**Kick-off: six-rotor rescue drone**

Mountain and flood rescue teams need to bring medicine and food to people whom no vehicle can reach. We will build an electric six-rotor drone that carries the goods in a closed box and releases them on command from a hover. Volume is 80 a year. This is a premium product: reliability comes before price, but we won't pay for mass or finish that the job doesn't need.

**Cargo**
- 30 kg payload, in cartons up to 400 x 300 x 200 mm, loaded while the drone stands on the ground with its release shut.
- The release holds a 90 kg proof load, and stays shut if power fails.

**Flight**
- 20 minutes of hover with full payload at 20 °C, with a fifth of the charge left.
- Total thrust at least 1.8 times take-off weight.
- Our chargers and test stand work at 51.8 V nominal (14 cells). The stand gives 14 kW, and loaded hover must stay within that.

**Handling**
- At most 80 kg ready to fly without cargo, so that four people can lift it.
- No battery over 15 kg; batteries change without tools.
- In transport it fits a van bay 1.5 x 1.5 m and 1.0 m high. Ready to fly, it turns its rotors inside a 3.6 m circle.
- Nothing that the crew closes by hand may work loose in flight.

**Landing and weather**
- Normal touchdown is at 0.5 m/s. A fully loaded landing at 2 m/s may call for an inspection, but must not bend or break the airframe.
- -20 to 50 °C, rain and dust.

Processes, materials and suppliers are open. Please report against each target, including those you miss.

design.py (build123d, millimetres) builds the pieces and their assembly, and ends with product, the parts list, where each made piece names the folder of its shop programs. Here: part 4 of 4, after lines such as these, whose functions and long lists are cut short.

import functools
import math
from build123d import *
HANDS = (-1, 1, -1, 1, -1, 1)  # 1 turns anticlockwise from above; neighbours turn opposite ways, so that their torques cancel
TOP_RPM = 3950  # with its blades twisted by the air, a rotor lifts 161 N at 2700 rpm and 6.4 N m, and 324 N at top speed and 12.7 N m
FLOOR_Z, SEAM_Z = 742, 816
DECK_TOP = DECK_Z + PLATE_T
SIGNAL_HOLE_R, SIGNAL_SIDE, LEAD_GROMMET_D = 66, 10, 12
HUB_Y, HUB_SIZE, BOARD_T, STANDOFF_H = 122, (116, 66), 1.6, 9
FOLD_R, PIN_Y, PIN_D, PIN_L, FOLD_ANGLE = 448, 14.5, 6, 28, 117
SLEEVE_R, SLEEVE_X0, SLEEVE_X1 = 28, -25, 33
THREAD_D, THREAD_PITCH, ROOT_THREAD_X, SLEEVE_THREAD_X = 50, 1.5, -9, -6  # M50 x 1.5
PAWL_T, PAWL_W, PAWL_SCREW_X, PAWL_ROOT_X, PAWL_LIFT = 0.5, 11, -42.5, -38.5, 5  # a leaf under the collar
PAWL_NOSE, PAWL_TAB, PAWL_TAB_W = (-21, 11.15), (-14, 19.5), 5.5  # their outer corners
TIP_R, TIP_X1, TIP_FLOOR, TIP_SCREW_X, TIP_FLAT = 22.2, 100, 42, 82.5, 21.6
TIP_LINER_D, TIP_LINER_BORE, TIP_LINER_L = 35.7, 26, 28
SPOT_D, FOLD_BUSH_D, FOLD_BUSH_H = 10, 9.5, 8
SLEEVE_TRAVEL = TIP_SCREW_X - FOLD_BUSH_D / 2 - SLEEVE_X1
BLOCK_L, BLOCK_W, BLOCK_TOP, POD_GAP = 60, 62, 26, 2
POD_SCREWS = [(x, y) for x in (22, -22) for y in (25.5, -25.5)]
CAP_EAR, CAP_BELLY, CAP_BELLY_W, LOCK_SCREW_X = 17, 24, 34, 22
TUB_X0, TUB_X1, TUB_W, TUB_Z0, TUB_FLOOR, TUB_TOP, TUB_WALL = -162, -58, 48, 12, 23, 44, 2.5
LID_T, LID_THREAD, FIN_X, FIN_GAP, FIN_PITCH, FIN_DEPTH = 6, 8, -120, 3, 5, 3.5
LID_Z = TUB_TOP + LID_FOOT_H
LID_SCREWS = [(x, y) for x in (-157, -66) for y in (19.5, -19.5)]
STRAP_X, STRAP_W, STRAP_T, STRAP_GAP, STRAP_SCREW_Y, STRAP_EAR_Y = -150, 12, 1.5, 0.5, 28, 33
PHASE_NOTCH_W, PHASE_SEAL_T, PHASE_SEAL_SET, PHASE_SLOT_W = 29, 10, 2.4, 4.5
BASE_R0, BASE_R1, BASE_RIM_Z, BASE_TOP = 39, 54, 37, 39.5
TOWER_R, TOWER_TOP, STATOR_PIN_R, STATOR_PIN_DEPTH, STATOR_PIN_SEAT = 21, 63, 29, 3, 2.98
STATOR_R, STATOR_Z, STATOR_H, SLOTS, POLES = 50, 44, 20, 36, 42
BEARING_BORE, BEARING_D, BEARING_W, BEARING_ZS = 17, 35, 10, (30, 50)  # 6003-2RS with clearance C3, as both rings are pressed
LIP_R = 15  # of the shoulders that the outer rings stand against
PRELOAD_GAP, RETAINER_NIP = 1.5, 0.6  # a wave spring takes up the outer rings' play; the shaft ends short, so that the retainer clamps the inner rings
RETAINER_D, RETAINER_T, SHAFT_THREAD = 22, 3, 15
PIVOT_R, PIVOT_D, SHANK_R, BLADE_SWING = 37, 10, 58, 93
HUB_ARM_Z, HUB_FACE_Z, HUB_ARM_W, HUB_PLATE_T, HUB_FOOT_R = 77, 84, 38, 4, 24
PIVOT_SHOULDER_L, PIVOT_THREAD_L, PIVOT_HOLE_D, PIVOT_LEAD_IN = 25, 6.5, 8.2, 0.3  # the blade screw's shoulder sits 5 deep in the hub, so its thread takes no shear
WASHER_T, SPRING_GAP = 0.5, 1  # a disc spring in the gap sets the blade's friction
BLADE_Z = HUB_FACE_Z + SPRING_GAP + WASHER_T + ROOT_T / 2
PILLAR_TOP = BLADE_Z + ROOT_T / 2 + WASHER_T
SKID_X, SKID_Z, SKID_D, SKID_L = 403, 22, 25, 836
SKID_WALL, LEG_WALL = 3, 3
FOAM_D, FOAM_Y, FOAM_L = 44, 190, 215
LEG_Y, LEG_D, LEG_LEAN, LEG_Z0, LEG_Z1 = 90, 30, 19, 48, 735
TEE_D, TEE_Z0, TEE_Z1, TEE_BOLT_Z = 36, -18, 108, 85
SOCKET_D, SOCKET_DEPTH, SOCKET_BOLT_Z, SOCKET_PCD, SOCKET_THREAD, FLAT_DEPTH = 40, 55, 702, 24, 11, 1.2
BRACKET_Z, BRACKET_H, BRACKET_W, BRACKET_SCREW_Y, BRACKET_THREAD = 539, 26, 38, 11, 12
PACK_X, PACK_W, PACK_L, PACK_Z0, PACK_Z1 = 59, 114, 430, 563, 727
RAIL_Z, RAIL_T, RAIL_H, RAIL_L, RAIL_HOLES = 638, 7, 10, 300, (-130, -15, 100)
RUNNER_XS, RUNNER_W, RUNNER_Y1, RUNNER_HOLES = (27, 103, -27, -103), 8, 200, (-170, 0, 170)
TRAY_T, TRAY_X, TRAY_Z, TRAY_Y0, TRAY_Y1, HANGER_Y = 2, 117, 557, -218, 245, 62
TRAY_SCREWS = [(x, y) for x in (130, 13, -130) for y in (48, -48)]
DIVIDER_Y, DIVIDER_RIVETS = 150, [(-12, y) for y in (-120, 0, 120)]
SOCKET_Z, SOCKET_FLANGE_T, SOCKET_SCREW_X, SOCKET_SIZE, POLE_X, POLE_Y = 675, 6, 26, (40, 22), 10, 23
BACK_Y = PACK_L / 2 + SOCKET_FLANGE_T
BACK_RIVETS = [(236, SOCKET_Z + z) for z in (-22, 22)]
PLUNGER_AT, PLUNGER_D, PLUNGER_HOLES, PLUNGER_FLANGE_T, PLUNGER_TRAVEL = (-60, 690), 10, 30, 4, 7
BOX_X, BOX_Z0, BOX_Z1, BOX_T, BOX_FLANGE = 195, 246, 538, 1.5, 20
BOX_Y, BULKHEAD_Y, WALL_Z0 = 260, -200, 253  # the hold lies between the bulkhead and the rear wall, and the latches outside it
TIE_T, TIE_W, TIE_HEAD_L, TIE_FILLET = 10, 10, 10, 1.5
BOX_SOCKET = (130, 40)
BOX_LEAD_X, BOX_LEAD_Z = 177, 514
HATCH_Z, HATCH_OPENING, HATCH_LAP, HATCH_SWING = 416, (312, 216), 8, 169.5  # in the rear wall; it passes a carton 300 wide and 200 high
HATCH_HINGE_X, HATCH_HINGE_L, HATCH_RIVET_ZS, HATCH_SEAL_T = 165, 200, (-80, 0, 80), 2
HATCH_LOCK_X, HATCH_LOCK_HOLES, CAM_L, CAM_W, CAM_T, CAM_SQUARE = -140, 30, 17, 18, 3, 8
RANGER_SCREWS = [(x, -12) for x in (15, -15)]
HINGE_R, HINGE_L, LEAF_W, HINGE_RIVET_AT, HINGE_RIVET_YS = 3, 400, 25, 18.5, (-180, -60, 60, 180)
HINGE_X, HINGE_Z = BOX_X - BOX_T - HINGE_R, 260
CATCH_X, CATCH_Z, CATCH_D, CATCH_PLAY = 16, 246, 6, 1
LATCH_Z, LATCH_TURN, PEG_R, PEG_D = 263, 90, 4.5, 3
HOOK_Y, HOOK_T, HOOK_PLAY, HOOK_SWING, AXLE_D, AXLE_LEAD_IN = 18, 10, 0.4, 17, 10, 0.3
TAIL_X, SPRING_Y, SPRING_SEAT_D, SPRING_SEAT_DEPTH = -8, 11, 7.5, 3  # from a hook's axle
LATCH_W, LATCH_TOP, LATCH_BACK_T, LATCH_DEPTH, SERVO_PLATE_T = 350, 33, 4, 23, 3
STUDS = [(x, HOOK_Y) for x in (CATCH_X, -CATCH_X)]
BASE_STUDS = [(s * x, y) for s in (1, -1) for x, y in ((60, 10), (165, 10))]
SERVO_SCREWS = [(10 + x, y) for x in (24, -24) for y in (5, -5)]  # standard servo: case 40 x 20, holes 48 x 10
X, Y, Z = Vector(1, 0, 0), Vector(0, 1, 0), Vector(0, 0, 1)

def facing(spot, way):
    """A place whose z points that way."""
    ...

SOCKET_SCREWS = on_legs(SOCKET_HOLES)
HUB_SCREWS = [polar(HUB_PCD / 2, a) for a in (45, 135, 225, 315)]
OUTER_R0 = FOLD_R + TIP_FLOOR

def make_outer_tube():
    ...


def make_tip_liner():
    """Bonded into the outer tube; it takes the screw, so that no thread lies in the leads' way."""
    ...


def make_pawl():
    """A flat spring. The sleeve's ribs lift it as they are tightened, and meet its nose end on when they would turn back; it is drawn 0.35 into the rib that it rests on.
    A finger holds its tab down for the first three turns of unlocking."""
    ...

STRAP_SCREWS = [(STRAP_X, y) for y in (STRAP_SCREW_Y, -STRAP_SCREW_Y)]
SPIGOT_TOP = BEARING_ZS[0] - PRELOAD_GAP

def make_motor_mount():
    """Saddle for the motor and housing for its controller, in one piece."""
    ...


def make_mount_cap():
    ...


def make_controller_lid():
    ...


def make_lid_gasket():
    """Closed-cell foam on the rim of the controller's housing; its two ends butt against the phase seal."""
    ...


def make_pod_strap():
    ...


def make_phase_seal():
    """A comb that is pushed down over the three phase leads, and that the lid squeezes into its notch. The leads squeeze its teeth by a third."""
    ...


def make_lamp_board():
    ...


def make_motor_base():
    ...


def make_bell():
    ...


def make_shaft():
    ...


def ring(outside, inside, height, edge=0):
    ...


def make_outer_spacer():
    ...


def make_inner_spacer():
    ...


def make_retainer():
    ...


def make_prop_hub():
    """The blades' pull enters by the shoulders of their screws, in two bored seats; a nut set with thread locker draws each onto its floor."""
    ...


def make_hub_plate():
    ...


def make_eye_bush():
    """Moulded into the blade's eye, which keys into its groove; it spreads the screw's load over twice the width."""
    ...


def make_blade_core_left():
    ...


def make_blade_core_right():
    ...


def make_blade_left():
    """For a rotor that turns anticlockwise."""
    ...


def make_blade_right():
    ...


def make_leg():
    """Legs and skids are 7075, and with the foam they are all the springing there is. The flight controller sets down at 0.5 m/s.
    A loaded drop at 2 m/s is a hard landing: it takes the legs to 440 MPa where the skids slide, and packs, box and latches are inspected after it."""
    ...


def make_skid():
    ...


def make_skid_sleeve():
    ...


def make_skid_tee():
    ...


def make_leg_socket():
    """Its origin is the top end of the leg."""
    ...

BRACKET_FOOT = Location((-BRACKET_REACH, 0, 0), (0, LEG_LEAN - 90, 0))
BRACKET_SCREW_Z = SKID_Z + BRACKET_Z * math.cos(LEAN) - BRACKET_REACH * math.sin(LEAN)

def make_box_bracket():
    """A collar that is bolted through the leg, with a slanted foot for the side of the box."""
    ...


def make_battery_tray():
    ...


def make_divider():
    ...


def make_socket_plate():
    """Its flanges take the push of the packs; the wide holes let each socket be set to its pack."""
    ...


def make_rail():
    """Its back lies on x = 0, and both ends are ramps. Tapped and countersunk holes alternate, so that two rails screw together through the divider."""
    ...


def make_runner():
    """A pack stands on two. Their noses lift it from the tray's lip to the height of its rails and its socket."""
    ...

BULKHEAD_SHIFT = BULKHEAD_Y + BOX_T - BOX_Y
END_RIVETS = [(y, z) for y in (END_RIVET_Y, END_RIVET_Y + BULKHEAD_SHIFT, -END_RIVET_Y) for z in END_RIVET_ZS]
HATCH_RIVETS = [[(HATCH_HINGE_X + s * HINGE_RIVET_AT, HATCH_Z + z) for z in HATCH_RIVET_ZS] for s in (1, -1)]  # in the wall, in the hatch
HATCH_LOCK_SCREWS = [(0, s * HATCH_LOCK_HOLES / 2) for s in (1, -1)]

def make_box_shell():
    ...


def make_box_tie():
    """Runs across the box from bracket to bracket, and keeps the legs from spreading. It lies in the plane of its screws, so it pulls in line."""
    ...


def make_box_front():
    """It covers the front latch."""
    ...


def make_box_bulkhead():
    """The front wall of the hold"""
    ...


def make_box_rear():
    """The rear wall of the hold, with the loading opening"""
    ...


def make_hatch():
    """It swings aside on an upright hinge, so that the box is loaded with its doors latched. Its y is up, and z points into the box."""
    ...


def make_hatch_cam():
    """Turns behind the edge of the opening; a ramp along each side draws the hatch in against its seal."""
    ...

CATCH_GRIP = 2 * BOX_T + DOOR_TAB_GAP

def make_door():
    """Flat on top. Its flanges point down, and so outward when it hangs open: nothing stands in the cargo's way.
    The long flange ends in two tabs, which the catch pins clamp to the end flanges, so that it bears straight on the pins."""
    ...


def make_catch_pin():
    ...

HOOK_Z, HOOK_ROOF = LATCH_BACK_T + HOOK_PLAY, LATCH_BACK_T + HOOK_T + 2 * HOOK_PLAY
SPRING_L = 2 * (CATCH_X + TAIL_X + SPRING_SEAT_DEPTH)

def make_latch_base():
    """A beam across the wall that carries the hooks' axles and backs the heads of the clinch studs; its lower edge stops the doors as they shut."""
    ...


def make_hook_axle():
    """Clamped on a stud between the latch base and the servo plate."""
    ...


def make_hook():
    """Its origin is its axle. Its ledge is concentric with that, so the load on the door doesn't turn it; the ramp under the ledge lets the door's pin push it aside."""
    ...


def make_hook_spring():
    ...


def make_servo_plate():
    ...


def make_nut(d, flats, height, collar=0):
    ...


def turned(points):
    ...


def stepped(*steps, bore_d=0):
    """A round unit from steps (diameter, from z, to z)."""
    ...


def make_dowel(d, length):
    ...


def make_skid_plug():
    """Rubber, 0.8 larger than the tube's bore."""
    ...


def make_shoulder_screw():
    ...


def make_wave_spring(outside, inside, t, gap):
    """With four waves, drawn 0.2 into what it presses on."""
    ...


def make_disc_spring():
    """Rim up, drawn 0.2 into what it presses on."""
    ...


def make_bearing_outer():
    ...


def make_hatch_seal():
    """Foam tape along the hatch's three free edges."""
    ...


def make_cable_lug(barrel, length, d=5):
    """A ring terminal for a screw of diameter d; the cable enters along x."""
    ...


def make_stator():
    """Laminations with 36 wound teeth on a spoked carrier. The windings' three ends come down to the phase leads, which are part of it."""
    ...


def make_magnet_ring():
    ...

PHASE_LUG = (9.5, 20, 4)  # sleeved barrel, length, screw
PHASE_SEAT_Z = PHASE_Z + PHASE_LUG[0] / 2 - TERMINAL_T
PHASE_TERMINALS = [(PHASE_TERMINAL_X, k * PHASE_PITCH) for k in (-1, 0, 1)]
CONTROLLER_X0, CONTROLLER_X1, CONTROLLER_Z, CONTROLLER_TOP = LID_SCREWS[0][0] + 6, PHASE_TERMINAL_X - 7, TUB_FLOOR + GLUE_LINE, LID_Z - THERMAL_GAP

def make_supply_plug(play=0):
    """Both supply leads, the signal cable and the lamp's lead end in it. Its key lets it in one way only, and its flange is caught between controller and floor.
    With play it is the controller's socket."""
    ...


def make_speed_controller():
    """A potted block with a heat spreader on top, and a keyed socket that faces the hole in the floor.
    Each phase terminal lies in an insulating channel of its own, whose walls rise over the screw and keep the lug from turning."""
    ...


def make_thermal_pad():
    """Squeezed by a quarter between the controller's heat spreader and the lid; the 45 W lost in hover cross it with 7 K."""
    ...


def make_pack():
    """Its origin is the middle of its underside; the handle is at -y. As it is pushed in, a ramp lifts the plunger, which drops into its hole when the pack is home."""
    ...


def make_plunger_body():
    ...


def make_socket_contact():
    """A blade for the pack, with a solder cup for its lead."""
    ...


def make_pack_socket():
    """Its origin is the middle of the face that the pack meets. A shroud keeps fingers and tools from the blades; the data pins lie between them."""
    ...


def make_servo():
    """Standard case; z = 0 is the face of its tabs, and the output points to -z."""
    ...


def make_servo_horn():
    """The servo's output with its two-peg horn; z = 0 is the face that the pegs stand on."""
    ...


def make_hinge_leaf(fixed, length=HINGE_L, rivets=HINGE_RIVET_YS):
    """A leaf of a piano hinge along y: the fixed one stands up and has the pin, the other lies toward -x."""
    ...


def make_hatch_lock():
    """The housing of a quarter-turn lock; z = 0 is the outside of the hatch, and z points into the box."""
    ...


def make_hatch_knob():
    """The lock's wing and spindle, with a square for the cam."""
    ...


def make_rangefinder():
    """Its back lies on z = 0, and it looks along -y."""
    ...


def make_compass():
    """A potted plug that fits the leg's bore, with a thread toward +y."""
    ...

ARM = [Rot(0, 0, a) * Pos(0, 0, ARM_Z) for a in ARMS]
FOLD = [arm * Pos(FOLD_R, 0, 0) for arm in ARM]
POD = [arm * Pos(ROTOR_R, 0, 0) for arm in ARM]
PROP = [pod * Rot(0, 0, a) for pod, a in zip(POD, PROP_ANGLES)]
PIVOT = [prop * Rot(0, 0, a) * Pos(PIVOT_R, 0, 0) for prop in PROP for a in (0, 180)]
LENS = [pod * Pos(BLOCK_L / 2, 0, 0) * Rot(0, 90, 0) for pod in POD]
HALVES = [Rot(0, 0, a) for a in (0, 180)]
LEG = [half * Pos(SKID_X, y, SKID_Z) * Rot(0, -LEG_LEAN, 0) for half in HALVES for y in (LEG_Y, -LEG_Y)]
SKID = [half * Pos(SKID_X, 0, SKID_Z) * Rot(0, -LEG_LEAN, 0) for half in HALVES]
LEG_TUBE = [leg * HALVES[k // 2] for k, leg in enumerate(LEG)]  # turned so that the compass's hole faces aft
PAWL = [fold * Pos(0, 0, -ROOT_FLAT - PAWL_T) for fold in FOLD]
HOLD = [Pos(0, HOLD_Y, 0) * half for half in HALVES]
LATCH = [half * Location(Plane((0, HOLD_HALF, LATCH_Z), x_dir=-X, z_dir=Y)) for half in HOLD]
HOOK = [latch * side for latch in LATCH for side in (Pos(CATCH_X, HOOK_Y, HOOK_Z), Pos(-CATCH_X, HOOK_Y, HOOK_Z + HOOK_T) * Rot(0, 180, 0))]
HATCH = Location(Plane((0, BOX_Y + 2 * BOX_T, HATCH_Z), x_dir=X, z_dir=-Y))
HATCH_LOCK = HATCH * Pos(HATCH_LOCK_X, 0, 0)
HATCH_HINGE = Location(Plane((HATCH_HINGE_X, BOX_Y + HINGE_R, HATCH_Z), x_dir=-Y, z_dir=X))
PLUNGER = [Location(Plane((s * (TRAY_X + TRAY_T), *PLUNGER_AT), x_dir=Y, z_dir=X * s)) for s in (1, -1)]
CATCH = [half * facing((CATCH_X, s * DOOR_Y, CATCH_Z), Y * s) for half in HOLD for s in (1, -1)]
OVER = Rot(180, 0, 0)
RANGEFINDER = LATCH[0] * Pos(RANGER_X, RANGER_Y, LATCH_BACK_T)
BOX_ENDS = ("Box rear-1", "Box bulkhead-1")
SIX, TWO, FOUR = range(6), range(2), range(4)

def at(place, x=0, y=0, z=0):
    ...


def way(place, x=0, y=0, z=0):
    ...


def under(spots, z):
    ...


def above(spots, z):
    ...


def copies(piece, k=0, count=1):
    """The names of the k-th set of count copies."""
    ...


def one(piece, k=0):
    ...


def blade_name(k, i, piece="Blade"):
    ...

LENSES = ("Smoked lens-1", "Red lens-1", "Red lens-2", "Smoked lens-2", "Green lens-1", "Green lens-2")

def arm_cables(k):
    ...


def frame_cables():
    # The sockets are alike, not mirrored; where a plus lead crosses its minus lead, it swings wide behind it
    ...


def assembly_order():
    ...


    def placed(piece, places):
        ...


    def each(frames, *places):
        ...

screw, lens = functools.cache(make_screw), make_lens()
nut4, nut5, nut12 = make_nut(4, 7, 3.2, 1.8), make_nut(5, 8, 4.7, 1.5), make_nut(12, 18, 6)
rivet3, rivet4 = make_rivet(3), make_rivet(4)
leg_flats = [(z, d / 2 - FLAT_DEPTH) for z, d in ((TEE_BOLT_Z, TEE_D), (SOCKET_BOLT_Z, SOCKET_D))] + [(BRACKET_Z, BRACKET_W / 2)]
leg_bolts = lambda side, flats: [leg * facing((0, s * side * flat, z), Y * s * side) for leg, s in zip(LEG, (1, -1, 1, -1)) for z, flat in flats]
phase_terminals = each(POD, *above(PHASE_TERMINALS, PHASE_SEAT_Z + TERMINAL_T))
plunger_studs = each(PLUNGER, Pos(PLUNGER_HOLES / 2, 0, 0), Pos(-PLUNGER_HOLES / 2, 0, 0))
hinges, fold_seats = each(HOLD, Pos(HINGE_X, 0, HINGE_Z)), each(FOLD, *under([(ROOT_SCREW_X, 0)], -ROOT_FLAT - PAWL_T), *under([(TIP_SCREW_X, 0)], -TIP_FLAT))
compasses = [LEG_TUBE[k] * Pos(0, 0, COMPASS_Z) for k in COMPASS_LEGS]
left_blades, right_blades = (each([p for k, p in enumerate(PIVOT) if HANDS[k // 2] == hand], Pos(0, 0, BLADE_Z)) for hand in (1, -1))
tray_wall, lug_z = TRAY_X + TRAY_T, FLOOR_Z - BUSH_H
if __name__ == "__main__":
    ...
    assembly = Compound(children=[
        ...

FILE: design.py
        *placed(make_pawl(), PAWL),  # Pawl
        *placed(screw("ISO7380", 4, 8), each(PAWL, *under([(PAWL_SCREW_X, 0)], 0))),  # Pawl screw
        *placed(make_tip_liner(), each(FOLD, Pos(TIP_SCREW_X - TIP_LINER_L / 2, 0, 0) * Rot(0, 90, 0))),  # Tip liner
        *placed(ring(FOLD_BUSH_D, 5.3, FOLD_BUSH_H), fold_seats),  # Fold bush
        *placed(screw("ISO4762", 5, 16), each(fold_seats, Pos(0, 0, FOLD_BUSH_H))),  # Fold screw
        *placed(make_outer_tube(), each(ARM, Pos(OUTER_R0, 0, 0))),  # Outer tube
        *placed(make_motor_mount(), POD),  # Motor mount
        *placed(make_mount_cap(), POD),  # Mount cap
        *placed(screw("ISO4762", 5, 55), each(POD, *under(POD_SCREWS, -CAP_EAR))),  # Pod screw
        *placed(screw("ISO7380", 4, 8), each(POD, *under([(LOCK_SCREW_X, 0)], -CAP_BELLY))),  # Lock screw
        *placed(make_pod_strap(), each(POD, Pos(STRAP_X, 0, 0))),  # Pod strap
        *placed(screw("ISO4762", 3, 10), each(POD, *under(STRAP_SCREWS, TUB_Z0 - STRAP_GAP - STRAP_T))),  # Strap screw
        *placed(make_controller_lid(), each(POD, Pos(0, 0, LID_Z))),  # Controller lid
        *placed(make_lid_gasket(), each(POD, Pos(0, 0, TUB_TOP))),  # Lid gasket
        *placed(screw("ISO10642", 3, 12), each(POD, *above(LID_SCREWS, LID_Z + LID_T))),  # Lid screw
        *placed(make_speed_controller(), POD),  # Speed controller
        *placed(make_supply_plug(), POD),  # Supply plug
        *placed(make_thermal_pad(), each(POD, Pos(0, 0, CONTROLLER_TOP))),  # Thermal pad
        *placed(make_cable_lug(*PHASE_LUG), each(phase_terminals, OVER)),  # Phase lug
        *placed(ring(9, 4.3, 1), phase_terminals),  # Phase washer
        *placed(screw("ISO4762", 4, 8), each(phase_terminals, Pos(0, 0, 1))),  # Phase screw
        *placed(make_phase_seal(), each(POD, Location(Plane.YZ.offset(TUB_X1 - PHASE_SEAL_T)) * Pos(0, BLOCK_TOP, 0))),  # Phase seal
        *placed(make_wave_spring(BEARING_D - 0.5, 2 * LIP_R, 0.4, PRELOAD_GAP), each(POD, Pos(0, 0, SPIGOT_TOP))),  # Preload spring
        *placed(lens, LENS[4:]),  # Green lens
        *placed(lens, LENS[1:3]),  # Red lens
        *placed(lens, LENS[0::3]),  # Smoked lens
        *placed(make_lamp_board(), each(LENS, Pos(0, 0, -1 - BOARD_T))),  # Lamp board
        *placed(make_motor_base(), POD),  # Motor base
        *placed(make_dowel(3, 10), each(POD, Pos(STATOR_PIN_R, 0, BASE_TOP - STATOR_PIN_DEPTH))),  # Stator pin
        *placed(make_stator(), POD),  # Stator
        *placed(make_bearing_outer(), each(POD, *(Pos(0, 0, z) for z in BEARING_ZS))),  # Bearing outer ring
        *placed(ring(22.8, BEARING_BORE, BEARING_W), each(POD, *(Pos(0, 0, z) for z in BEARING_ZS))),  # Bearing inner ring
        *placed(make_outer_spacer(), each(POD, Pos(0, 0, BEARING_ZS[0] + BEARING_W))),  # Outer spacer
        *placed(make_inner_spacer(), each(PROP, Pos(0, 0, BEARING_ZS[0] + BEARING_W))),  # Inner spacer
        *placed(make_shaft(), PROP),  # Shaft
        *placed(make_retainer(), each(PROP, Pos(0, 0, BEARING_ZS[0] - RETAINER_T))),  # Retainer
        *placed(screw("ISO7380", 6, 16), each(PROP, *under([(0, 0)], BEARING_ZS[0] - RETAINER_T))),  # Retainer screw
        *placed(make_bell(), PROP),  # Bell
        *placed(make_magnet_ring(), PROP),  # Magnet ring
        *placed(make_prop_hub(), PROP),  # Prop hub
        *placed(make_hub_plate(), each(PROP, Pos(0, 0, PILLAR_TOP))),  # Hub plate
        *placed(screw("ISO7380", 4, 40), each(PROP, *above(HUB_SCREWS, PILLAR_TOP + HUB_PLATE_T))),  # Hub screw
        *placed(make_disc_spring(), each(PIVOT, Pos(0, 0, HUB_FACE_Z))),  # Blade spring
        *placed(ring(32, PIVOT_D + 0.2, WASHER_T), each(PIVOT, Pos(0, 0, HUB_FACE_Z + SPRING_GAP), Pos(0, 0, PILLAR_TOP - WASHER_T))),  # Blade washer
        *placed(make_shoulder_screw(), each(PIVOT, Pos(0, 0, PILLAR_TOP + HUB_PLATE_T))),  # Blade screw
        *placed(make_nut(8, 13, 4), each(PIVOT, Pos(0, 0, HUB_ARM_Z) * OVER)),  # Blade nut
        *placed(make_blade_left(), left_blades),  # Blade left
        *placed(make_blade_right(), right_blades),  # Blade right
        *placed(make_blade_core_left(), left_blades),  # Blade core left
        *placed(make_blade_core_right(), right_blades),  # Blade core right
        *placed(make_eye_bush(), each(PIVOT, Pos(0, 0, BLADE_Z))),  # Eye bush

        *placed(make_leg_socket(), each(LEG, Pos(0, 0, LEG_Z1))),  # Leg socket
        *placed(screw("ISO4762", 5, 75), above(SOCKET_SCREWS, DECK_TOP)),  # Socket screw
        *placed(make_leg(), each(LEG_TUBE, Pos(0, 0, LEG_Z0) * Rot(0, -90, 0))),  # Leg
        *placed(make_compass(), compasses),  # Compass
        *placed(screw("ISO7380", 3, 8), each(compasses, facing(Y * LEG_D / 2, Y))),  # Compass screw
        *placed(screw("ISO7380", 5, 40), leg_bolts(1, leg_flats[:1])),  # Tee bolt
        *placed(screw("ISO7380", 5, 45), leg_bolts(1, leg_flats[1:])),  # Leg bolt
        *placed(nut5, leg_bolts(-1, leg_flats)),  # Leg nut
        *placed(make_skid_tee(), LEG),  # Skid tee
        *placed(make_skid(), each(SKID, Location(Plane((0, -SKID_L / 2, 0), x_dir=Y, z_dir=X)))),  # Skid
        *placed(screw("ISO7380", 5, 40), each(LEG, facing((TEE_D / 2 - FLAT_DEPTH, 0, 0), X))),  # Skid bolt
        *placed(nut5, each(LEG, facing((FLAT_DEPTH - TEE_D / 2, 0, 0), -X))),  # Skid nut
        *placed(make_skid_sleeve(), each(SKID, *(facing((0, s * FOAM_Y, 0), Y * s) for s in (1, -1)))),  # Skid sleeve
        *placed(make_skid_plug(), each(SKID, *(facing((0, s * SKID_L / 2, 0), Y * s) for s in (1, -1)))),  # Skid plug
        *placed(make_box_bracket(), each(LEG, Pos(0, 0, BRACKET_Z))),  # Box bracket
        *placed(screw("ISO4762", 5, 20), each(LEG, *(Pos(0, 0, BRACKET_Z) * BRACKET_FOOT * Pos(0, y, BOX_T + TIE_HEAD_L) for y in (BRACKET_SCREW_Y, -BRACKET_SCREW_Y)))),  # Bracket screw

        *placed(make_battery_tray(), [Location()]),  # Battery tray
        *placed(make_divider(), [Location()]),  # Divider
        *placed(rivet4, under(DIVIDER_RIVETS, TRAY_Z - TRAY_T)),  # Divider rivet
        *placed(screw("ISO7380", 5, 8), under(TRAY_SCREWS, FLOOR_Z - TRAY_T)),  # Tray screw
        *placed(make_rail(), each(HALVES, Pos(TRAY_X, 0, RAIL_Z)) + each(HALVES[::-1], Pos(-TRAY_T / 2, 0, RAIL_Z))),  # Rail
        *placed(screw("ISO7380", 3, 8), each(HALVES, *(facing((tray_wall, y, RAIL_Z), X) for y in RAIL_HOLES))),  # Rail screw
        *placed(screw("ISO10642", 3, 16), each(HALVES, *(facing((TRAY_T / 2 + RAIL_T, y, RAIL_Z), X) for y in RAIL_HOLES))),  # Centre rail screw
        *placed(make_runner(), [Pos(x, 0, TRAY_Z) for x in RUNNER_XS]),  # Runner
        *placed(screw("ISO7380", 3, 6), under([(x, y) for x in RUNNER_XS for y in RUNNER_HOLES], TRAY_Z - TRAY_T)),  # Runner screw
        *placed(make_socket_plate(), [Location()]),  # Socket plate
        *placed(rivet4, [facing((s * tray_wall, y, z), X * s) for s in (1, -1) for y, z in BACK_RIVETS]),  # Back rivet
        *placed(make_pack_socket(), [Pos(x, PACK_L / 2, SOCKET_Z) for x in (PACK_X, -PACK_X)]),  # Pack socket
        *placed(make_socket_contact(), [Pos(x + u, PACK_L / 2, SOCKET_Z) for x in (PACK_X, -PACK_X) for u in (POLE_X, -POLE_X)]),  # Socket contact
        *placed(screw("ISO7380", 4, 6), [facing((x + u, BACK_Y + TRAY_T, SOCKET_Z), Y) for x in (PACK_X, -PACK_X) for u in (SOCKET_SCREW_X, -SOCKET_SCREW_X)]),  # Pack socket screw
        *placed(stepped((4, 0, 12)), each(plunger_studs, Pos(0, 0, -TRAY_T))),  # Plunger stud
        *placed(nut4, each(plunger_studs, Pos(0, 0, PLUNGER_FLANGE_T))),  # Plunger nut
        *placed(make_plunger_body(), PLUNGER),  # Plunger body
        *placed(turned([(0, -9), (2, -9), (3, -8), (3, 16), (7, 16), (9, 21), (9, 24), (0, 24)]), PLUNGER),  # Plunger pin
        *placed(make_pack(), [Pos(x, 0, PACK_Z0) for x in (PACK_X, -PACK_X)]),  # Pack

        *placed(make_box_shell(), [Location()]),  # Box shell
        *placed(make_box_tie(), [Pos(0, y, BRACKET_SCREW_Z) for y in (LEG_Y, -LEG_Y)]),  # Box tie
        *placed(make_box_front(), HALVES[1:]),  # Box front
        *placed(make_box_bulkhead(), [Pos(0, BULKHEAD_SHIFT, 0)]),  # Box bulkhead
        *placed(make_box_rear(), HALVES[:1]),  # Box rear
        *placed(make_hatch(), [HATCH]),  # Hatch
        *placed(make_hatch_seal(), [HATCH * Pos(0, 0, BOX_T)]),  # Hatch seal
        *placed(make_hinge_leaf(True, HATCH_HINGE_L, HATCH_RIVET_ZS), [HATCH_HINGE]),  # Hatch hinge leaf
        *placed(make_hinge_leaf(False, HATCH_HINGE_L, HATCH_RIVET_ZS), [HATCH_HINGE * Rot(0, -90, 0)]),  # Hatch leaf
        *placed(rivet3, [facing((x, BOX_Y + sheets * BOX_T, z), Y) for sheets, row in enumerate(HATCH_RIVETS, 1) for x, z in row]),  # Hatch rivet
        *placed(make_hatch_lock(), [HATCH_LOCK]),  # Hatch lock
        *placed(make_hatch_knob(), [HATCH_LOCK]),  # Hatch knob
        *placed(screw("ISO7380", 3, 6), each([HATCH_LOCK], *above(HATCH_LOCK_SCREWS, BOX_T))),  # Hatch screw
        *placed(make_hatch_cam(), [HATCH_LOCK * Pos(0, 0, 3 * BOX_T)]),  # Hatch cam
        *placed(screw("ISO7380", 5, 10), [HATCH_LOCK * Pos(0, 0, 3 * BOX_T + CAM_T)]),  # Cam screw
        *placed(rivet3, [facing((s * BOX_X, y, z), X * s) for s in (1, -1) for y, z in END_RIVETS]),  # End rivet
        *placed(make_hinge_leaf(True), hinges),  # Hinge leaf
        *placed(make_hinge_leaf(False), hinges),  # Door leaf
        *placed(rivet3, each(HOLD, *(facing((BOX_X, y, HINGE_Z + HINGE_RIVET_AT), X) for y in HINGE_RIVET_YS))),  # Hinge rivet
        *placed(rivet3, each(hinges, *under([(-HINGE_RIVET_AT, y) for y in HINGE_RIVET_YS], -HINGE_R))),  # Door rivet
        *placed(make_door(), HOLD),  # Door
        *placed(make_catch_pin(), CATCH),  # Catch pin
        *placed(nut4, each(CATCH, Pos(0, 0, -CATCH_GRIP) * OVER)),  # Catch nut
        *placed(stepped((4, 0, 35)), each(LATCH, *above(STUDS, -BOX_T))),  # Latch stud
        *placed(make_latch_base(), LATCH),  # Latch base
        *placed(stepped((4, 0, 12)), each(LATCH, *above(BASE_STUDS, -BOX_T))),  # Base stud
        *placed(nut4, each(LATCH, *above(BASE_STUDS, LATCH_BACK_T))),  # Base nut
        *placed(make_hook_axle(), each(LATCH, *above(STUDS, 0))),  # Hook axle
        *placed(make_hook(), HOOK),  # Hook
        *placed(make_hook_spring(), each(LATCH, facing((-SPRING_L / 2, HOOK_Y + SPRING_Y, HOOK_Z + HOOK_T / 2), X))),  # Hook spring
        *placed(make_servo_plate(), each(LATCH, Pos(0, 0, LATCH_DEPTH))),  # Servo plate
        *placed(nut4, each(LATCH, *above(STUDS, LATCH_DEPTH + SERVO_PLATE_T))),  # Latch nut
        *placed(make_servo(), each(LATCH, Pos(0, 0, LATCH_DEPTH + SERVO_PLATE_T))),  # Servo
        *placed(make_servo_horn(), each(LATCH, Pos(0, 0, HOOK_ROOF))),  # Servo horn
        *placed(screw("ISO4762", 3, 6), each(LATCH, *above(SERVO_SCREWS, LATCH_DEPTH + SERVO_PLATE_T + 2.5))),  # Servo screw
        *placed(stepped((12, -16, 0), (18, 0, 3), (15, 3, 20)), [Pos(*BOX_SOCKET, BOX_Z1)]),  # Box socket
        *placed(nut12, under([BOX_SOCKET], BOX_Z1 - BOX_T)),  # Socket nut
        *placed(make_rangefinder(), [RANGEFINDER]),  # Rangefinder
        *placed(screw("ISO7380", 3, 10), each([RANGEFINDER], *under(RANGER_SCREWS, -LATCH_BACK_T - BOX_T))),  # Rangefinder screw
        *placed(stepped((13.4, -BOX_T - 1.5, -BOX_T), (LEAD_GROMMET_D, -BOX_T, 0), (15, 0, 1.5), bore_d=8), each(LATCH, Pos(BOX_LEAD_X, BOX_LEAD_Z - LATCH_Z, 0))),  # Box grommet
        *placed(ring(80, 30, 25), [Pos(0, SKID_L / 2 + 100, 0)]),  # Transport strap
    ])

    BLACK, GREY, PLASTIC = "#1e1e20 anodised", "#424245 anodised", "#414143 plastic"
    ALLOY, SHEET = "aluminium 6061-T6", "aluminium 5052-H32"
    MOTOR, SERVO = "frameless outer-rotor motor 100 x 20, 36 slots 42 poles, 100 rpm/V, 52 V 5500 W", "waterproof servo 12 V, 4.5 N m, standard case 40 x 20"
    HINGE, HATCH_HINGE_UNIT, LOCK = "piano hinge 50 x 400 x 1.5", "piano hinge 50 x 200 x 1.5", "flanged quarter-turn lock with wing knob and detent, square 8, holes 30"
    PLUNGER_UNIT = "flanged spring plunger without rest position, pin 6, stroke 7, holes 30"
    SOCKET = "shrouded blade battery socket 60 V 450 A with four data pins"

    def own(material, finish, *names):
        return {name: {"folder": name.lower().replace(" ", "_"), "material": material, "finish": finish} for name in names}

    def standard(size, *names, finish="blackened steel"):
        return {name: {"bought": size, "finish": finish} for name in names}

    def unit(name, material, finish, grams, *threads):
        return {"bought": name, "material": material, "finish": finish, "grams": grams, **({"threads": list(threads)} if threads else {})}

    def thread(male, d, pitch, start, end):
        return {"male": male, "d": d, "pitch": pitch, "from": list(start), "to": list(end)}

    pieces = {
        **own(ALLOY, BLACK, "Lower plate", "Deck", "Root clamp", "Spacer", "Side lug", "Inner tube", "Outer tube", "Mount cap", "Controller lid", "Skid tee", "Leg socket", "Box bracket",
              "Latch base", "Hook", "Servo plate", "Prop hub", "Leg post", "Bridge", "Hatch cam", "Box tie"),
        **own("aluminium 7075-T6", GREY, "Fold root", "Fold tip", "Lock sleeve", "Leg", "Skid"),
        **own(ALLOY, GREY, "Motor mount", "Motor base", "Bell", "Hub plate", "Root collar", "Eye bush"),
        **own(ALLOY, "aluminium", "Outer spacer", "Root liner", "Tip liner"),
        **own(SHEET, BLACK, "Battery tray", "Divider", "Socket plate", "Box shell", "Box front", "Box bulkhead", "Box rear", "Hatch", "Door"),
        **own(SHEET, GREY, "Pod strap"),
        **own("stainless steel 303", "stainless steel", "Shaft", "Inner spacer", "Retainer", "Catch pin", "Hook axle"),
        **own("stainless steel 304", "stainless steel", "Hook spring"),
        "Pawl": {"folder": "pawl", "material": "stainless spring steel 301", "finish": "blackened steel", "flexible": True},
        **own("ABS", PLASTIC, "Body shell", "Canopy"),
        **own("PA12", "#303032 plastic", "Canopy lug", "Nose housing", "Bus carrier", "Lead guide"),
        **own("PA6-GF30", "#3a3a3c plastic", "Blade left", "Blade right", "Blade core left", "Blade core right"),
        **own("foam", "#1a1a1a foam", "Canopy gasket", "Arm seal", "Phase seal", "Lid gasket", "Damping pad", "Skid sleeve"),
        **own("acetal (POM)", "black plastic", "Rail", "Runner"),
        **own("copper", "tin", "Bus plate", "Plus plate"),
        **own("FR4", "green plastic", "Hub board", "Lamp board"),
        **{f"{colour} lens": {"folder": "lens", "material": "PC", "finish": finish} for colour, finish in (("Green", "#1fae4b plastic"), ("Red", "#c0281e plastic"), ("Smoked", "#303234 plastic"))},
        # Screws in tapped metal are set with medium thread locker, but for the terminals'. Bolts across tubes are only snug.
        **standard("ISO4762 M5x75", "Root bolt", "Clamp bolt", "Socket screw"), **standard("ISO4762 M5x55", "Pod screw"), **standard("ISO4762 M5x20", "Bracket screw"), **standard("ISO4762 M5x16", "Fold screw"),
        **standard("ISO4762 M5x8", "Terminal screw", finish="zinc steel"), **standard("ISO4762 M4x8", "Phase screw", finish="zinc steel"), **standard("ISO4762 M3x10", "Strap screw"),
        **standard("ISO4762 M3x8", "Board screw"), **standard("ISO4762 M3x6", "Servo screw"),
        **standard("ISO7380 M6x16", "Retainer screw"), **standard("ISO7380 M5x10", "Cam screw"),
        **standard("ISO7380 M5x45", "Leg bolt"), **standard("ISO7380 M5x40", "Tee bolt", "Skid bolt"),
        **standard("ISO7380 M5x16", "Spacer screw", "Side lug screw"), **standard("ISO7380 M5x12", "End spacer screw", "Clamp screw"), **standard("ISO7380 M5x8", "Tray screw"),
        **standard("ISO7380 M4x40", "Hub screw"), **standard("ISO7380 M4x10", "Canopy screw"), **standard("ISO7380 M4x8", "Lock screw", "Pawl screw"), **standard("ISO7380 M4x6", "Pack socket screw"),
        **standard("ISO7380 M3x10", "Rangefinder screw"), **standard("ISO7380 M3x8", "Rail screw"), **standard("ISO7380 M3x8", "Compass screw", finish="stainless steel"),
        **standard("ISO7380 M3x6", "Shell screw", "Carrier screw", "Bridge screw", "Runner screw", "Hatch screw"),
        **standard("ISO10642 M3x16", "Centre rail screw"), **standard("ISO10642 M3x12", "Lid screw"),
        **standard("TAPPING 3.5x13", "Nose screw", "Bus post screw"),
        **standard("ISO7040 M5", "Root nut", "Clamp nut", "Leg nut", "Skid nut", "Side lug nut"), **standard("ISO10511 M4", "Catch nut", "Latch nut", "Base nut", "Plunger nut"),
        **standard("ISO4035 M12x1", "Button nut", "Socket nut"), **standard("ISO4035 M8", "Blade nut"), **standard("ISO4035 M6x0.75", "Antenna nut"),
        **standard("ISO2338 3x8", "Post pin", finish="stainless steel"), **standard("ISO2338 3x10", "Stator pin", finish="stainless steel"),
        **standard("RIVET 4x3", "End rivet", "Hinge rivet", "Door rivet", "Hatch rivet", finish=BLACK), **standard("RIVET 4x4", "Divider rivet", "Back rivet", finish=BLACK),
        **standard("CLINCH M5", "Clinch nut", finish="zinc steel"),
        **standard("STUD M4x35", "Latch stud"), **standard("STUD M4x12", "Plunger stud", "Base stud"), **standard("STANDOFF M3x12", "Standoff", finish="zinc steel"),
        **standard("INSERT M4x6", "Lug insert", finish="brass"), **standard("ORING 41x2", "Sleeve O-ring", finish="black rubber"),
        **standard("BEARING 6003", "Bearing inner ring", "Bearing outer ring", finish="steel"),
        "Stator": unit(MOTOR, "copper", "copper", 950),
        "Magnet ring": unit(MOTOR, "steel", "steel", 220),
        "Speed controller": unit("speed controller module 14S 200 A, sensorless, potted, with a keyed socket and M4 phase terminals between barriers", "FR4", "black plastic", 150,
                                 *(thread(False, 4, 0.7, (x, y, PHASE_SEAT_Z), (x, y, PHASE_SEAT_Z - 7)) for x, y in PHASE_TERMINALS)),
        "Supply plug": unit("keyed power plug 60 V 150 A, two poles and five signal pins", "PA6", "black plastic", 14),
        "Thermal pad": unit("self-adhesive thermal gap pad 42 x 40 x 2, 6 W/mK", "silicone", "grey rubber", 10),
        "Blade screw": unit("low-head shoulder screw 10 x 25 M8, thread 6.5 long, A2-70", "stainless steel", "stainless steel", 23,
                            thread(True, 8, 1.25, (0, 0, -PIVOT_SHOULDER_L), (0, 0, -PIVOT_SHOULDER_L - PIVOT_THREAD_L))),
        "Blade spring": unit("disc spring DIN 2093 C 22.5, 22.5 x 11.2 x 0.6, 1.4 high when free", "stainless spring steel 301", "stainless steel", 1.4) | {"flexible": True},
        "Preload spring": unit("wave spring washer for bearing 6003, 30 x 34.5 x 0.4, 2.2 high when free", "spring steel", "blackened steel", 0.7) | {"flexible": True},
        "Fold bush": unit("spacer bush 5.3 x 9.5 x 8", "aluminium", GREY, 1),
        "Transport strap": unit("lashing strap 25 x 4000 with cam buckle, rolled", "fabric", "black fabric", 110),
        "Blade washer": unit("PTFE washer 10.2 x 32 x 0.5", "PTFE", "black plastic", 0.8),
        "Fold pin": unit("hardened pin 6 f7 x 28", "stainless steel 420", "stainless steel", 6),
        "Hatch lock": unit(LOCK, "zinc", "black paint", 20, *(thread(False, 3, 0.5, (x, y, 0), (x, y, -6)) for x, y in HATCH_LOCK_SCREWS)),
        "Hatch knob": unit(LOCK, "zinc", "black paint", 22, thread(False, 5, 0.8, (0, 0, 3 * BOX_T + CAM_T - 0.3), (0, 0, 3 * BOX_T + CAM_T - 11))),
        "Hatch seal": unit("foam sealing tape 6 x 2", "foam", "#1a1a1a foam", 1),
        "Phase washer": unit("conical spring washer DIN 6796 M4", "steel", "zinc steel", 0.4),
        "Terminal washer": unit("conical spring washer DIN 6796 M5", "steel", "zinc steel", 0.7),
        "Nose seal": unit("foam sealing tape 3.5 x 3", "foam", "#1a1a1a foam", 0.5),
        "Box grommet": unit("rubber grommet 8 x 12 for 1.5 sheet", "rubber EPDM", "black rubber", 0.5),
        "Data grommet": unit("rubber grommet 4 x 8", "rubber EPDM", "black rubber", 0.3),
        "Sealing washer": unit("rubber sealing washer 4 x 8 x 1", "rubber EPDM", "black rubber", 0.1),
        "Grommet": unit("rubber grommet 10 x 14", "rubber EPDM", "black rubber", 0.6),
        "Skid plug": unit("rubber tube plug 25", "rubber EPDM", "black rubber", 6),
        "Button seal": unit("rubber sealing washer 12 x 15 x 1", "rubber EPDM", "black rubber", 0.1),
        "Lead grommet": unit("rubber grommet 8 x 12", "rubber EPDM", "black rubber", 0.5),
        "Compass bush": unit("rubber push-in cable bush 6 x 12", "rubber EPDM", "black rubber", 0.5),
        "Lug bush": unit("spacer bush 5.3 x 10 x 3", "aluminium", "aluminium", 0.5),
        "Arm lug": unit("ring terminal 10 mm2 M5", "copper", "tin", 5),
        "Pack lug": unit("ring terminal 25 mm2 M5", "copper", "tin", 10),
        "Feed lug": unit("ring terminal 1.5 mm2 M5", "copper", "tin", 1.5),
        "Feed fuse": unit("ring terminal M5 with in-line fuse 80 V DC 5 A", "copper", "black plastic", 6),
        "Phase lug": unit("ring terminal 10 mm2 M4 with insulating sleeve", "copper", "tin", 4.5),
        "Pack": unit("smart lithium battery pack 14S 51.8 V 66 Ah with 450 A fuse, switch, precharge, protection board, thermistor and CAN", "PC-ABS", "#3c3c3e plastic", 11750),
        "Pack socket": unit(SOCKET, "PBT-GF30", "black plastic", 30, *(thread(False, 4, 0.7, (x, SOCKET_FLANGE_T, 0), (x, 0, 0)) for x in (SOCKET_SCREW_X, -SOCKET_SCREW_X))),
        "Socket contact": unit(SOCKET, "copper", "gold", 20),
        "Plunger body": unit(PLUNGER_UNIT, "stainless steel", "blackened steel", 24),
        "Plunger pin": unit(PLUNGER_UNIT, "stainless steel", "black plastic", 10),
        "Flight controller": unit("flight controller 5 V 3 W with two supply inputs, inertial units and barometer", "aluminium", BLACK, 90),
        "Radio": unit("data and video radio 12 V 12 W with fan and stop output", "aluminium", BLACK, 110),
        "Antenna": unit("stub antenna 2.4 GHz for panel mounting", "ABS", "black plastic", 10, thread(True, 6, 0.75, (0, 0, 0), (0, 0, -10))),
        "Power module": unit("power module 60 V to 5.3 V 3 A and 12 V 1.5 A, with voltage sensing", "aluminium", BLACK, 30),
        "Compass": unit("compass module 5 V 0.1 W, potted", "ABS", "black plastic", 12, thread(False, 3, 0.5, (0, LEG_D / 2 - LEG_WALL, 0), (0, LEG_D / 2 - LEG_WALL - 6, 0))),
        "Converter": unit("DC-DC converter 60 V to 12 V 150 W with current limit", "aluminium", BLACK, 130),
        "Satellite receiver": unit("GPS receiver 5 V 0.5 W", "ABS", "black plastic", 40),
        "Camera": unit("panel camera 12 V 2 W, sealed", "aluminium", "#18181a plastic", 15),
        "Nose lamp": unit("panel LED lamp 12 V 1 W", "PC", "#d8dadc plastic", 5),
        "Arming button": unit("momentary push button switch M12, 24 V 2 A", "stainless steel", "#c0281e plastic", 10, thread(True, 12, 1, (0, 0, 0), (0, 0, -14))),
        "Box socket": unit("panel connector M12 L-coded, 5 poles, 16 A, with its plug", "brass", "black plastic", 25, thread(True, 12, 1, (0, 0, 0), (0, 0, -14))),
        "Rangefinder": unit("laser rangefinder 12 V 1 W", "PC-ABS", "black plastic", 50, *(thread(False, 3, 0.5, (x, y, 0), (x, y, 6)) for x, y in RANGER_SCREWS)),
        "Servo": unit(SERVO, "aluminium", "black plastic", 75),
        "Servo horn": unit(SERVO, "aluminium", "aluminium", 6),
        "Hinge leaf": unit(HINGE, "aluminium", BLACK, 60),
        "Door leaf": unit(HINGE, "aluminium", BLACK, 48),
        "Hatch hinge leaf": unit(HATCH_HINGE_UNIT, "aluminium", BLACK, 30),
        "Hatch leaf": unit(HATCH_HINGE_UNIT, "aluminium", BLACK, 24),
    }
    pieces["Fold root"]["threads"] = [thread(True, THREAD_D, THREAD_PITCH, (ROOT_THREAD_X, 0, 0), (SLEEVE_X0, 0, 0))]
    pieces["Lock sleeve"]["threads"] = [thread(False, THREAD_D, THREAD_PITCH, (SLEEVE_X0, 0, 0), (SLEEVE_THREAD_X, 0, 0))]

    def all_at(joint, value, count=6, suffix=""):
        return {f"{joint} {k + 1}{suffix}": value for k in range(count)}

    blades_folded = all_at("blade", 90, suffix="a") | all_at("blade", -90, suffix="b")
    pawls_lifted, released = all_at("pawl", PAWL_LIFT), all_at("release", LATCH_TURN, 2)
    sleeves_back = all_at("sleeve", SLEEVE_TRAVEL, suffix=".slide")
    bodies, joints, stops, drives, followers, springs, limbs = {"frame": ["Lower plate-1"]}, [], [], [], [], [], []
    THREAD_L = ROOT_THREAD_X - SLEEVE_X0
    DOOR_LIFT = -math.degrees(CATCH_PLAY / (HINGE_X - CATCH_X))
    for k in SIX:
        n, sets = k + 1, lambda **counts: [c for piece, count in counts.items() for c in copies(piece.replace("_", " "), k, count)]
        bodies[f"arm {n}"] = [LENSES[k], one("Sleeve O-ring", k), *(one(piece, 2 * k + 1) for piece in ("Lead guide", "Fold bush", "Fold screw")), *sets(
            Fold_tip=1, Tip_liner=1, Outer_tube=1, Motor_mount=1, Mount_cap=1, Pod_screw=4, Lock_screw=1, Pod_strap=1, Strap_screw=2, Controller_lid=1, Lid_gasket=1, Lid_screw=4,
            Speed_controller=1, Supply_plug=1, Thermal_pad=1, Phase_lug=3, Phase_washer=3, Phase_screw=3, Phase_seal=1,
            Lamp_board=1, Motor_base=1, Stator_pin=1, Stator=1, Bearing_outer_ring=2, Outer_spacer=1, Preload_spring=1)]
        bodies[f"sleeve {n}"] = sets(Lock_sleeve=1)
        bodies[f"rotor {n}"] = sets(Shaft=1, Bearing_inner_ring=2, Inner_spacer=1, Retainer=1, Retainer_screw=1, Bell=1, Magnet_ring=1,
                                    Prop_hub=1, Hub_plate=1, Hub_screw=4, Blade_spring=2, Blade_washer=4, Blade_screw=2, Blade_nut=2)
        # Folded, the six outer arms are tied together with the transport strap, which stays on the ground in flight
        joints += [
            {"name": f"fold {n}", "type": "hinge", "on": "frame", "moves": f"arm {n}", "at": at(FOLD[k], y=PIN_Y), "axis": [0, 0, 1], "range": [0, FOLD_ANGLE],
             "after": {**blades_folded, **sleeves_back, f"fold {n % 6 + 1}": 110, f"fold {(n + 1) % 6 + 1}": 70}},
            {"name": f"sleeve {n}", "type": "turn-slide", "on": f"arm {n}", "moves": f"sleeve {n}", "at": at(FOLD[k]), "axis": way(FOLD[k], 1), "range": [0, SLEEVE_TRAVEL],
             "after": {f"pawl {n}": PAWL_LIFT}, "holds_by": [one("Pawl", k), one("Lock sleeve", k)]},
            {"name": f"rotor {n}", "type": "hinge", "on": f"arm {n}", "moves": f"rotor {n}", "at": at(POD[k], z=STATOR_Z), "axis": [0, 0, HANDS[k]]},
        ]
        limbs += [{"name": f"pawl {n}", "of": one("Pawl", k), "box": [[PAWL_ROOT_X, -PAWL_W, -1], [0, PAWL_TAB[1] + 1, 1]],
                   "at": at(PAWL[k], PAWL_ROOT_X), "axis": way(PAWL[k], y=1), "range": [0, PAWL_LIFT]}]
        stops += [{"joint": f"fold {n}", "at": angle, "between": [one("Fold tip", k), one("Fold root", k)]} for angle in (0, FOLD_ANGLE)]
        stops += [{"joint": f"sleeve {n}.slide", "at": end, "between": [one("Lock sleeve", k), piece]}
                  for end, piece in ((0, one("Fold tip", k)), (SLEEVE_TRAVEL, one("Fold bush", 2 * k + 1)))]
        drives += [{"joint": f"rotor {n}", "by": [one("Stator", k), one("Magnet ring", k)], "rated": 8, "peak": 16, "speed": TOP_RPM * 6}]
        for i, letter in enumerate("ab"):
            name = f"blade {n}{letter}"
            bodies[name] = [blade_name(k, i), blade_name(k, i, "Blade core"), one("Eye bush", 2 * k + i)]
            joints += [{"name": name, "type": "hinge", "on": f"rotor {n}", "moves": name, "at": at(PIVOT[2 * k + i], z=BLADE_Z), "axis": [0, 0, 1], "range": [-BLADE_SWING, BLADE_SWING],
                        "holds_by": [one("Blade washer", 4 * k + 2 * i + 1), blade_name(k, i)]}]
            stops += [{"joint": name, "at": s * BLADE_SWING, "between": [blade_name(k, i), one("Prop hub", k)]} for s in (1, -1)]
    for i in TWO:
        n = i + 1
        bodies |= {f"plunger {n}": [one("Plunger pin", i)], f"pack {n}": [one("Pack", i)], f"horn {n}": [one("Servo horn", i)],
                   f"door {n}": [one("Door", i), one("Door leaf", i), *copies("Door rivet", i, 4), *copies("Catch pin", i, 2), *copies("Catch nut", i, 2)]}
        joints += [
            {"name": f"plunger {n}", "type": "slide", "on": "frame", "moves": f"plunger {n}", "at": at(PLUNGER[i]), "axis": way(PLUNGER[i], z=1), "range": [0, PLUNGER_TRAVEL],
             "holds_by": [one("Plunger body", i), one("Plunger pin", i)]},
            {"name": f"pack {n}", "type": "slide", "on": "frame", "moves": f"pack {n}", "at": at(HALVES[i], PACK_X, 0, RAIL_Z), "axis": [0, -1, 0], "range": [0, PACK_L], "comes_out": True,
             "after": {f"plunger {n}": PLUNGER_TRAVEL}, "holds_by": [one("Plunger pin", i), one("Pack", i)]},
            {"name": f"release {n}", "type": "hinge", "on": "frame", "moves": f"horn {n}", "at": at(LATCH[i], z=HOOK_ROOF), "axis": way(LATCH[i], z=1), "range": [0, LATCH_TURN]},
            {"name": f"door {n}", "type": "hinge", "on": "frame", "moves": f"door {n}", "at": at(hinges[i]), "axis": way(HALVES[i], y=-1), "range": [DOOR_LIFT, 90],
             "after": released, "holds_by": [one("Catch pin", 2 * i), one("Hook", 2 * i + 1)]},
        ]
        stops += [{"joint": f"pack {n}", "at": 0, "between": [one("Pack", i), one("Pack socket", i)]}, {"joint": f"door {n}", "at": DOOR_LIFT, "between": [one("Catch pin", 2 * i), one("Latch base", i)]},
                  {"joint": f"door {n}", "at": 90, "between": [one("Door leaf", i), "Box shell-1"]}]
        drives += [{"joint": f"release {n}", "by": [one("Servo", i), one("Servo horn", i)], "rated": 2, "peak": 4.5, "speed": 300}]
        seats = [[f"hook {k + 1}", at(HOOK[k], TAIL_X + SPRING_SEAT_DEPTH, SPRING_Y, HOOK_T / 2)] for k in (2 * i + 1, 2 * i)]
        springs += [{"copy": one("Hook spring", i), "from": seats[0], "to": seats[1]}]
    for k in FOUR:
        name = f"hook {k + 1}"
        bodies[name] = [one("Hook", k)]
        joints += [{"name": name, "type": "hinge", "on": "frame", "moves": name, "at": at(HOOK[k], z=HOOK_T / 2), "axis": way(HOOK[k], z=1), "range": [0, HOOK_SWING]}]
        followers += [{"joint": name, "between": [one("Hook", k), one("Servo horn", k // 2)], "toward": -1}]
    bodies |= {"hatch": ["Hatch-1", "Hatch seal-1", "Hatch leaf-1", "Hatch lock-1", *copies("Hatch rivet", 1, 3), *copies("Hatch screw", 0, 2)], "knob": ["Hatch knob-1", "Hatch cam-1", "Cam screw-1"]}
    joints += [
        {"name": "hatch", "type": "hinge", "on": "frame", "moves": "hatch", "at": at(HATCH_HINGE), "axis": [0, 0, -1], "range": [0, HATCH_SWING], "after": {"knob": 90}, "holds_by": ["Hatch cam-1", "Box rear-1"]},
        {"name": "knob", "type": "hinge", "on": "hatch", "moves": "knob", "at": at(HATCH_LOCK), "axis": [0, 1, 0], "range": [0, 90], "holds_by": ["Hatch lock-1", "Hatch knob-1"]},
    ]
    stops += [{"joint": "hatch", "at": 0, "between": ["Hatch leaf-1", "Box rear-1"]}, {"joint": "hatch", "at": HATCH_SWING, "between": ["Hatch rivet-5", "Hatch rivet-2"]}]

    def pairs(first, second, how, count, per=1):
        return [[one(first, k), one(second, k // per), how] for k in range(count)]

    joins = [
        *pairs("Inner tube", "Fold root", "glue", 6), *pairs("Outer tube", "Fold tip", "glue", 6), *pairs("Stator", "Motor base", "glue", 6), *pairs("Magnet ring", "Bell", "glue", 6),
        *pairs("Speed controller", "Motor mount", "glue", 6), *([one("Lamp board", k), LENSES[k], "glue"] for k in SIX), *pairs("Leg", "Skid tee", "glue", 4),
        *pairs("Leg", "Leg socket", "glue", 4), *pairs("Root liner", "Inner tube", "glue", 6), *pairs("Phase seal", "Motor mount", "glue", 6),
        *pairs("Root collar", "Inner tube", "glue", 6), *pairs("Tip liner", "Outer tube", "glue", 6), *pairs("Fold pin", "Fold root", "glue", 6),
        *pairs("Lid gasket", "Motor mount", "glue", 6), *pairs("Thermal pad", "Speed controller", "glue", 6),
        *([one("Lead guide", 2 * k + i), one(half, k), "glue"] for k in SIX for i, half in enumerate(("Fold root", "Fold tip"))),
        *([blade_name(k, i, piece), one("Eye bush", 2 * k + i), "overmould"] for k in SIX for i in TWO for piece in ("Blade", "Blade core")),
        *([blade_name(k, i), blade_name(k, i, "Blade core"), "overmould"] for k in SIX for i in TWO),
        *pairs("Arm seal", "Body shell", "glue", 6, 6), *pairs("Skid sleeve", "Skid", "glue", 4, 2),
        *pairs("Nose lamp", "Nose housing", "glue", 2, 2), *pairs("Satellite receiver", "Deck", "glue", 2, 2),
        *([a + "-1", b + "-1", "glue"] for a, b in (("Camera", "Nose housing"), ("Damping pad", "Bridge"), ("Flight controller", "Damping pad"), ("Radio", "Deck"), ("Converter", "Deck"),
                                                    ("Canopy gasket", "Body shell"), ("Nose seal", "Nose housing"), ("Power module", "Deck"), ("Hatch seal", "Hatch"))),
        *pairs("Shaft", "Bell", "press", 6), *pairs("Stator pin", "Motor base", "press", 6), *pairs("Post pin", "Leg post", "press", 8, 2),
        *pairs("Bearing inner ring", "Shaft", "press", 12, 2), *pairs("Bearing outer ring", "Motor base", "press", 12, 2),
        *pairs("Clinch nut", "Lower plate", "press", 6, 6), *pairs("Compass bush", "Lower plate", "press", 2, 2),
        *pairs("Standoff", "Deck", "press", 5, 5), *([stud, BOX_ENDS[i], "press"] for i in TWO for stud in copies("Latch stud", i, 2) + copies("Base stud", i, 4)),
        *pairs("Lug insert", "Canopy lug", "press", 4), *pairs("Plunger stud", "Battery tray", "press", 4, 4), *pairs("Skid plug", "Skid", "press", 4, 2),
        *pairs("Pod strap", "Outer tube", "clamp", 6),
    ]

    product = {
        "name": "Heavy rescue hexacopter with drop-door cargo box",
        "yearly": 80,
        "pieces": pieces,
        "bodies": bodies,
        "joins": joins,
        "joints": joints,
        "limbs": limbs,
        "stops": stops,
        "followers": followers,
        "springs": springs,
        "drives": drives,
        "beside": ["Transport strap-1"],
        "balances": True,
        "tools": [{"on": "Box shell-1", "at": [0, 0, (BOX_Z0 + BOX_Z1) / 2], "payload_kg": 30}],
        "carries": [{"on": ["Door-1", "Door-2"], "newtons": 295}],
        "cables": [*(c for k in SIX for c in arm_cables(k)), *frame_cables()],
        "order": assembly_order(),
        "show": [
            {"move": all_at("rotor", 720), "seconds": 1.2, "steady": True},
            {"move": all_at("rotor", 1080) | released, "seconds": 0.6, "steady": True},
            {"move": all_at("rotor", 1440) | all_at("door", 90, 2), "seconds": 0.6, "steady": True},
            {"move": all_at("rotor", 1800), "seconds": 0.6, "steady": True},
            {"move": blades_folded | pawls_lifted | all_at("door", 0, 2), "seconds": 1},
            {"move": all_at("sleeve", THREAD_L, suffix=".slide") | all_at("sleeve", THREAD_L / THREAD_PITCH * 360, suffix=".turn") | all_at("release", 0, 2), "seconds": 0.7},
            {"move": sleeves_back | all_at("pawl", 0), "seconds": 0.3},
            {"move": all_at("fold", FOLD_ANGLE), "seconds": 1.6},
        ],
        "spec": {
            "grams": 68500,  # 45 kg empty and 23.5 kg of packs
            "size": [None, None, 885], "volts": 51.8, "watts": 14000,
            # One rotor's peak thrust, and one hook's share of a 90 kg proof load on the doors' free edges
            "loads": [{"on": "Prop hub-1", "newtons": 324, "way": [0, 0, 1]}, {"on": "Hook-1", "newtons": 221, "way": [0, 0, -1]}],
        },
    }
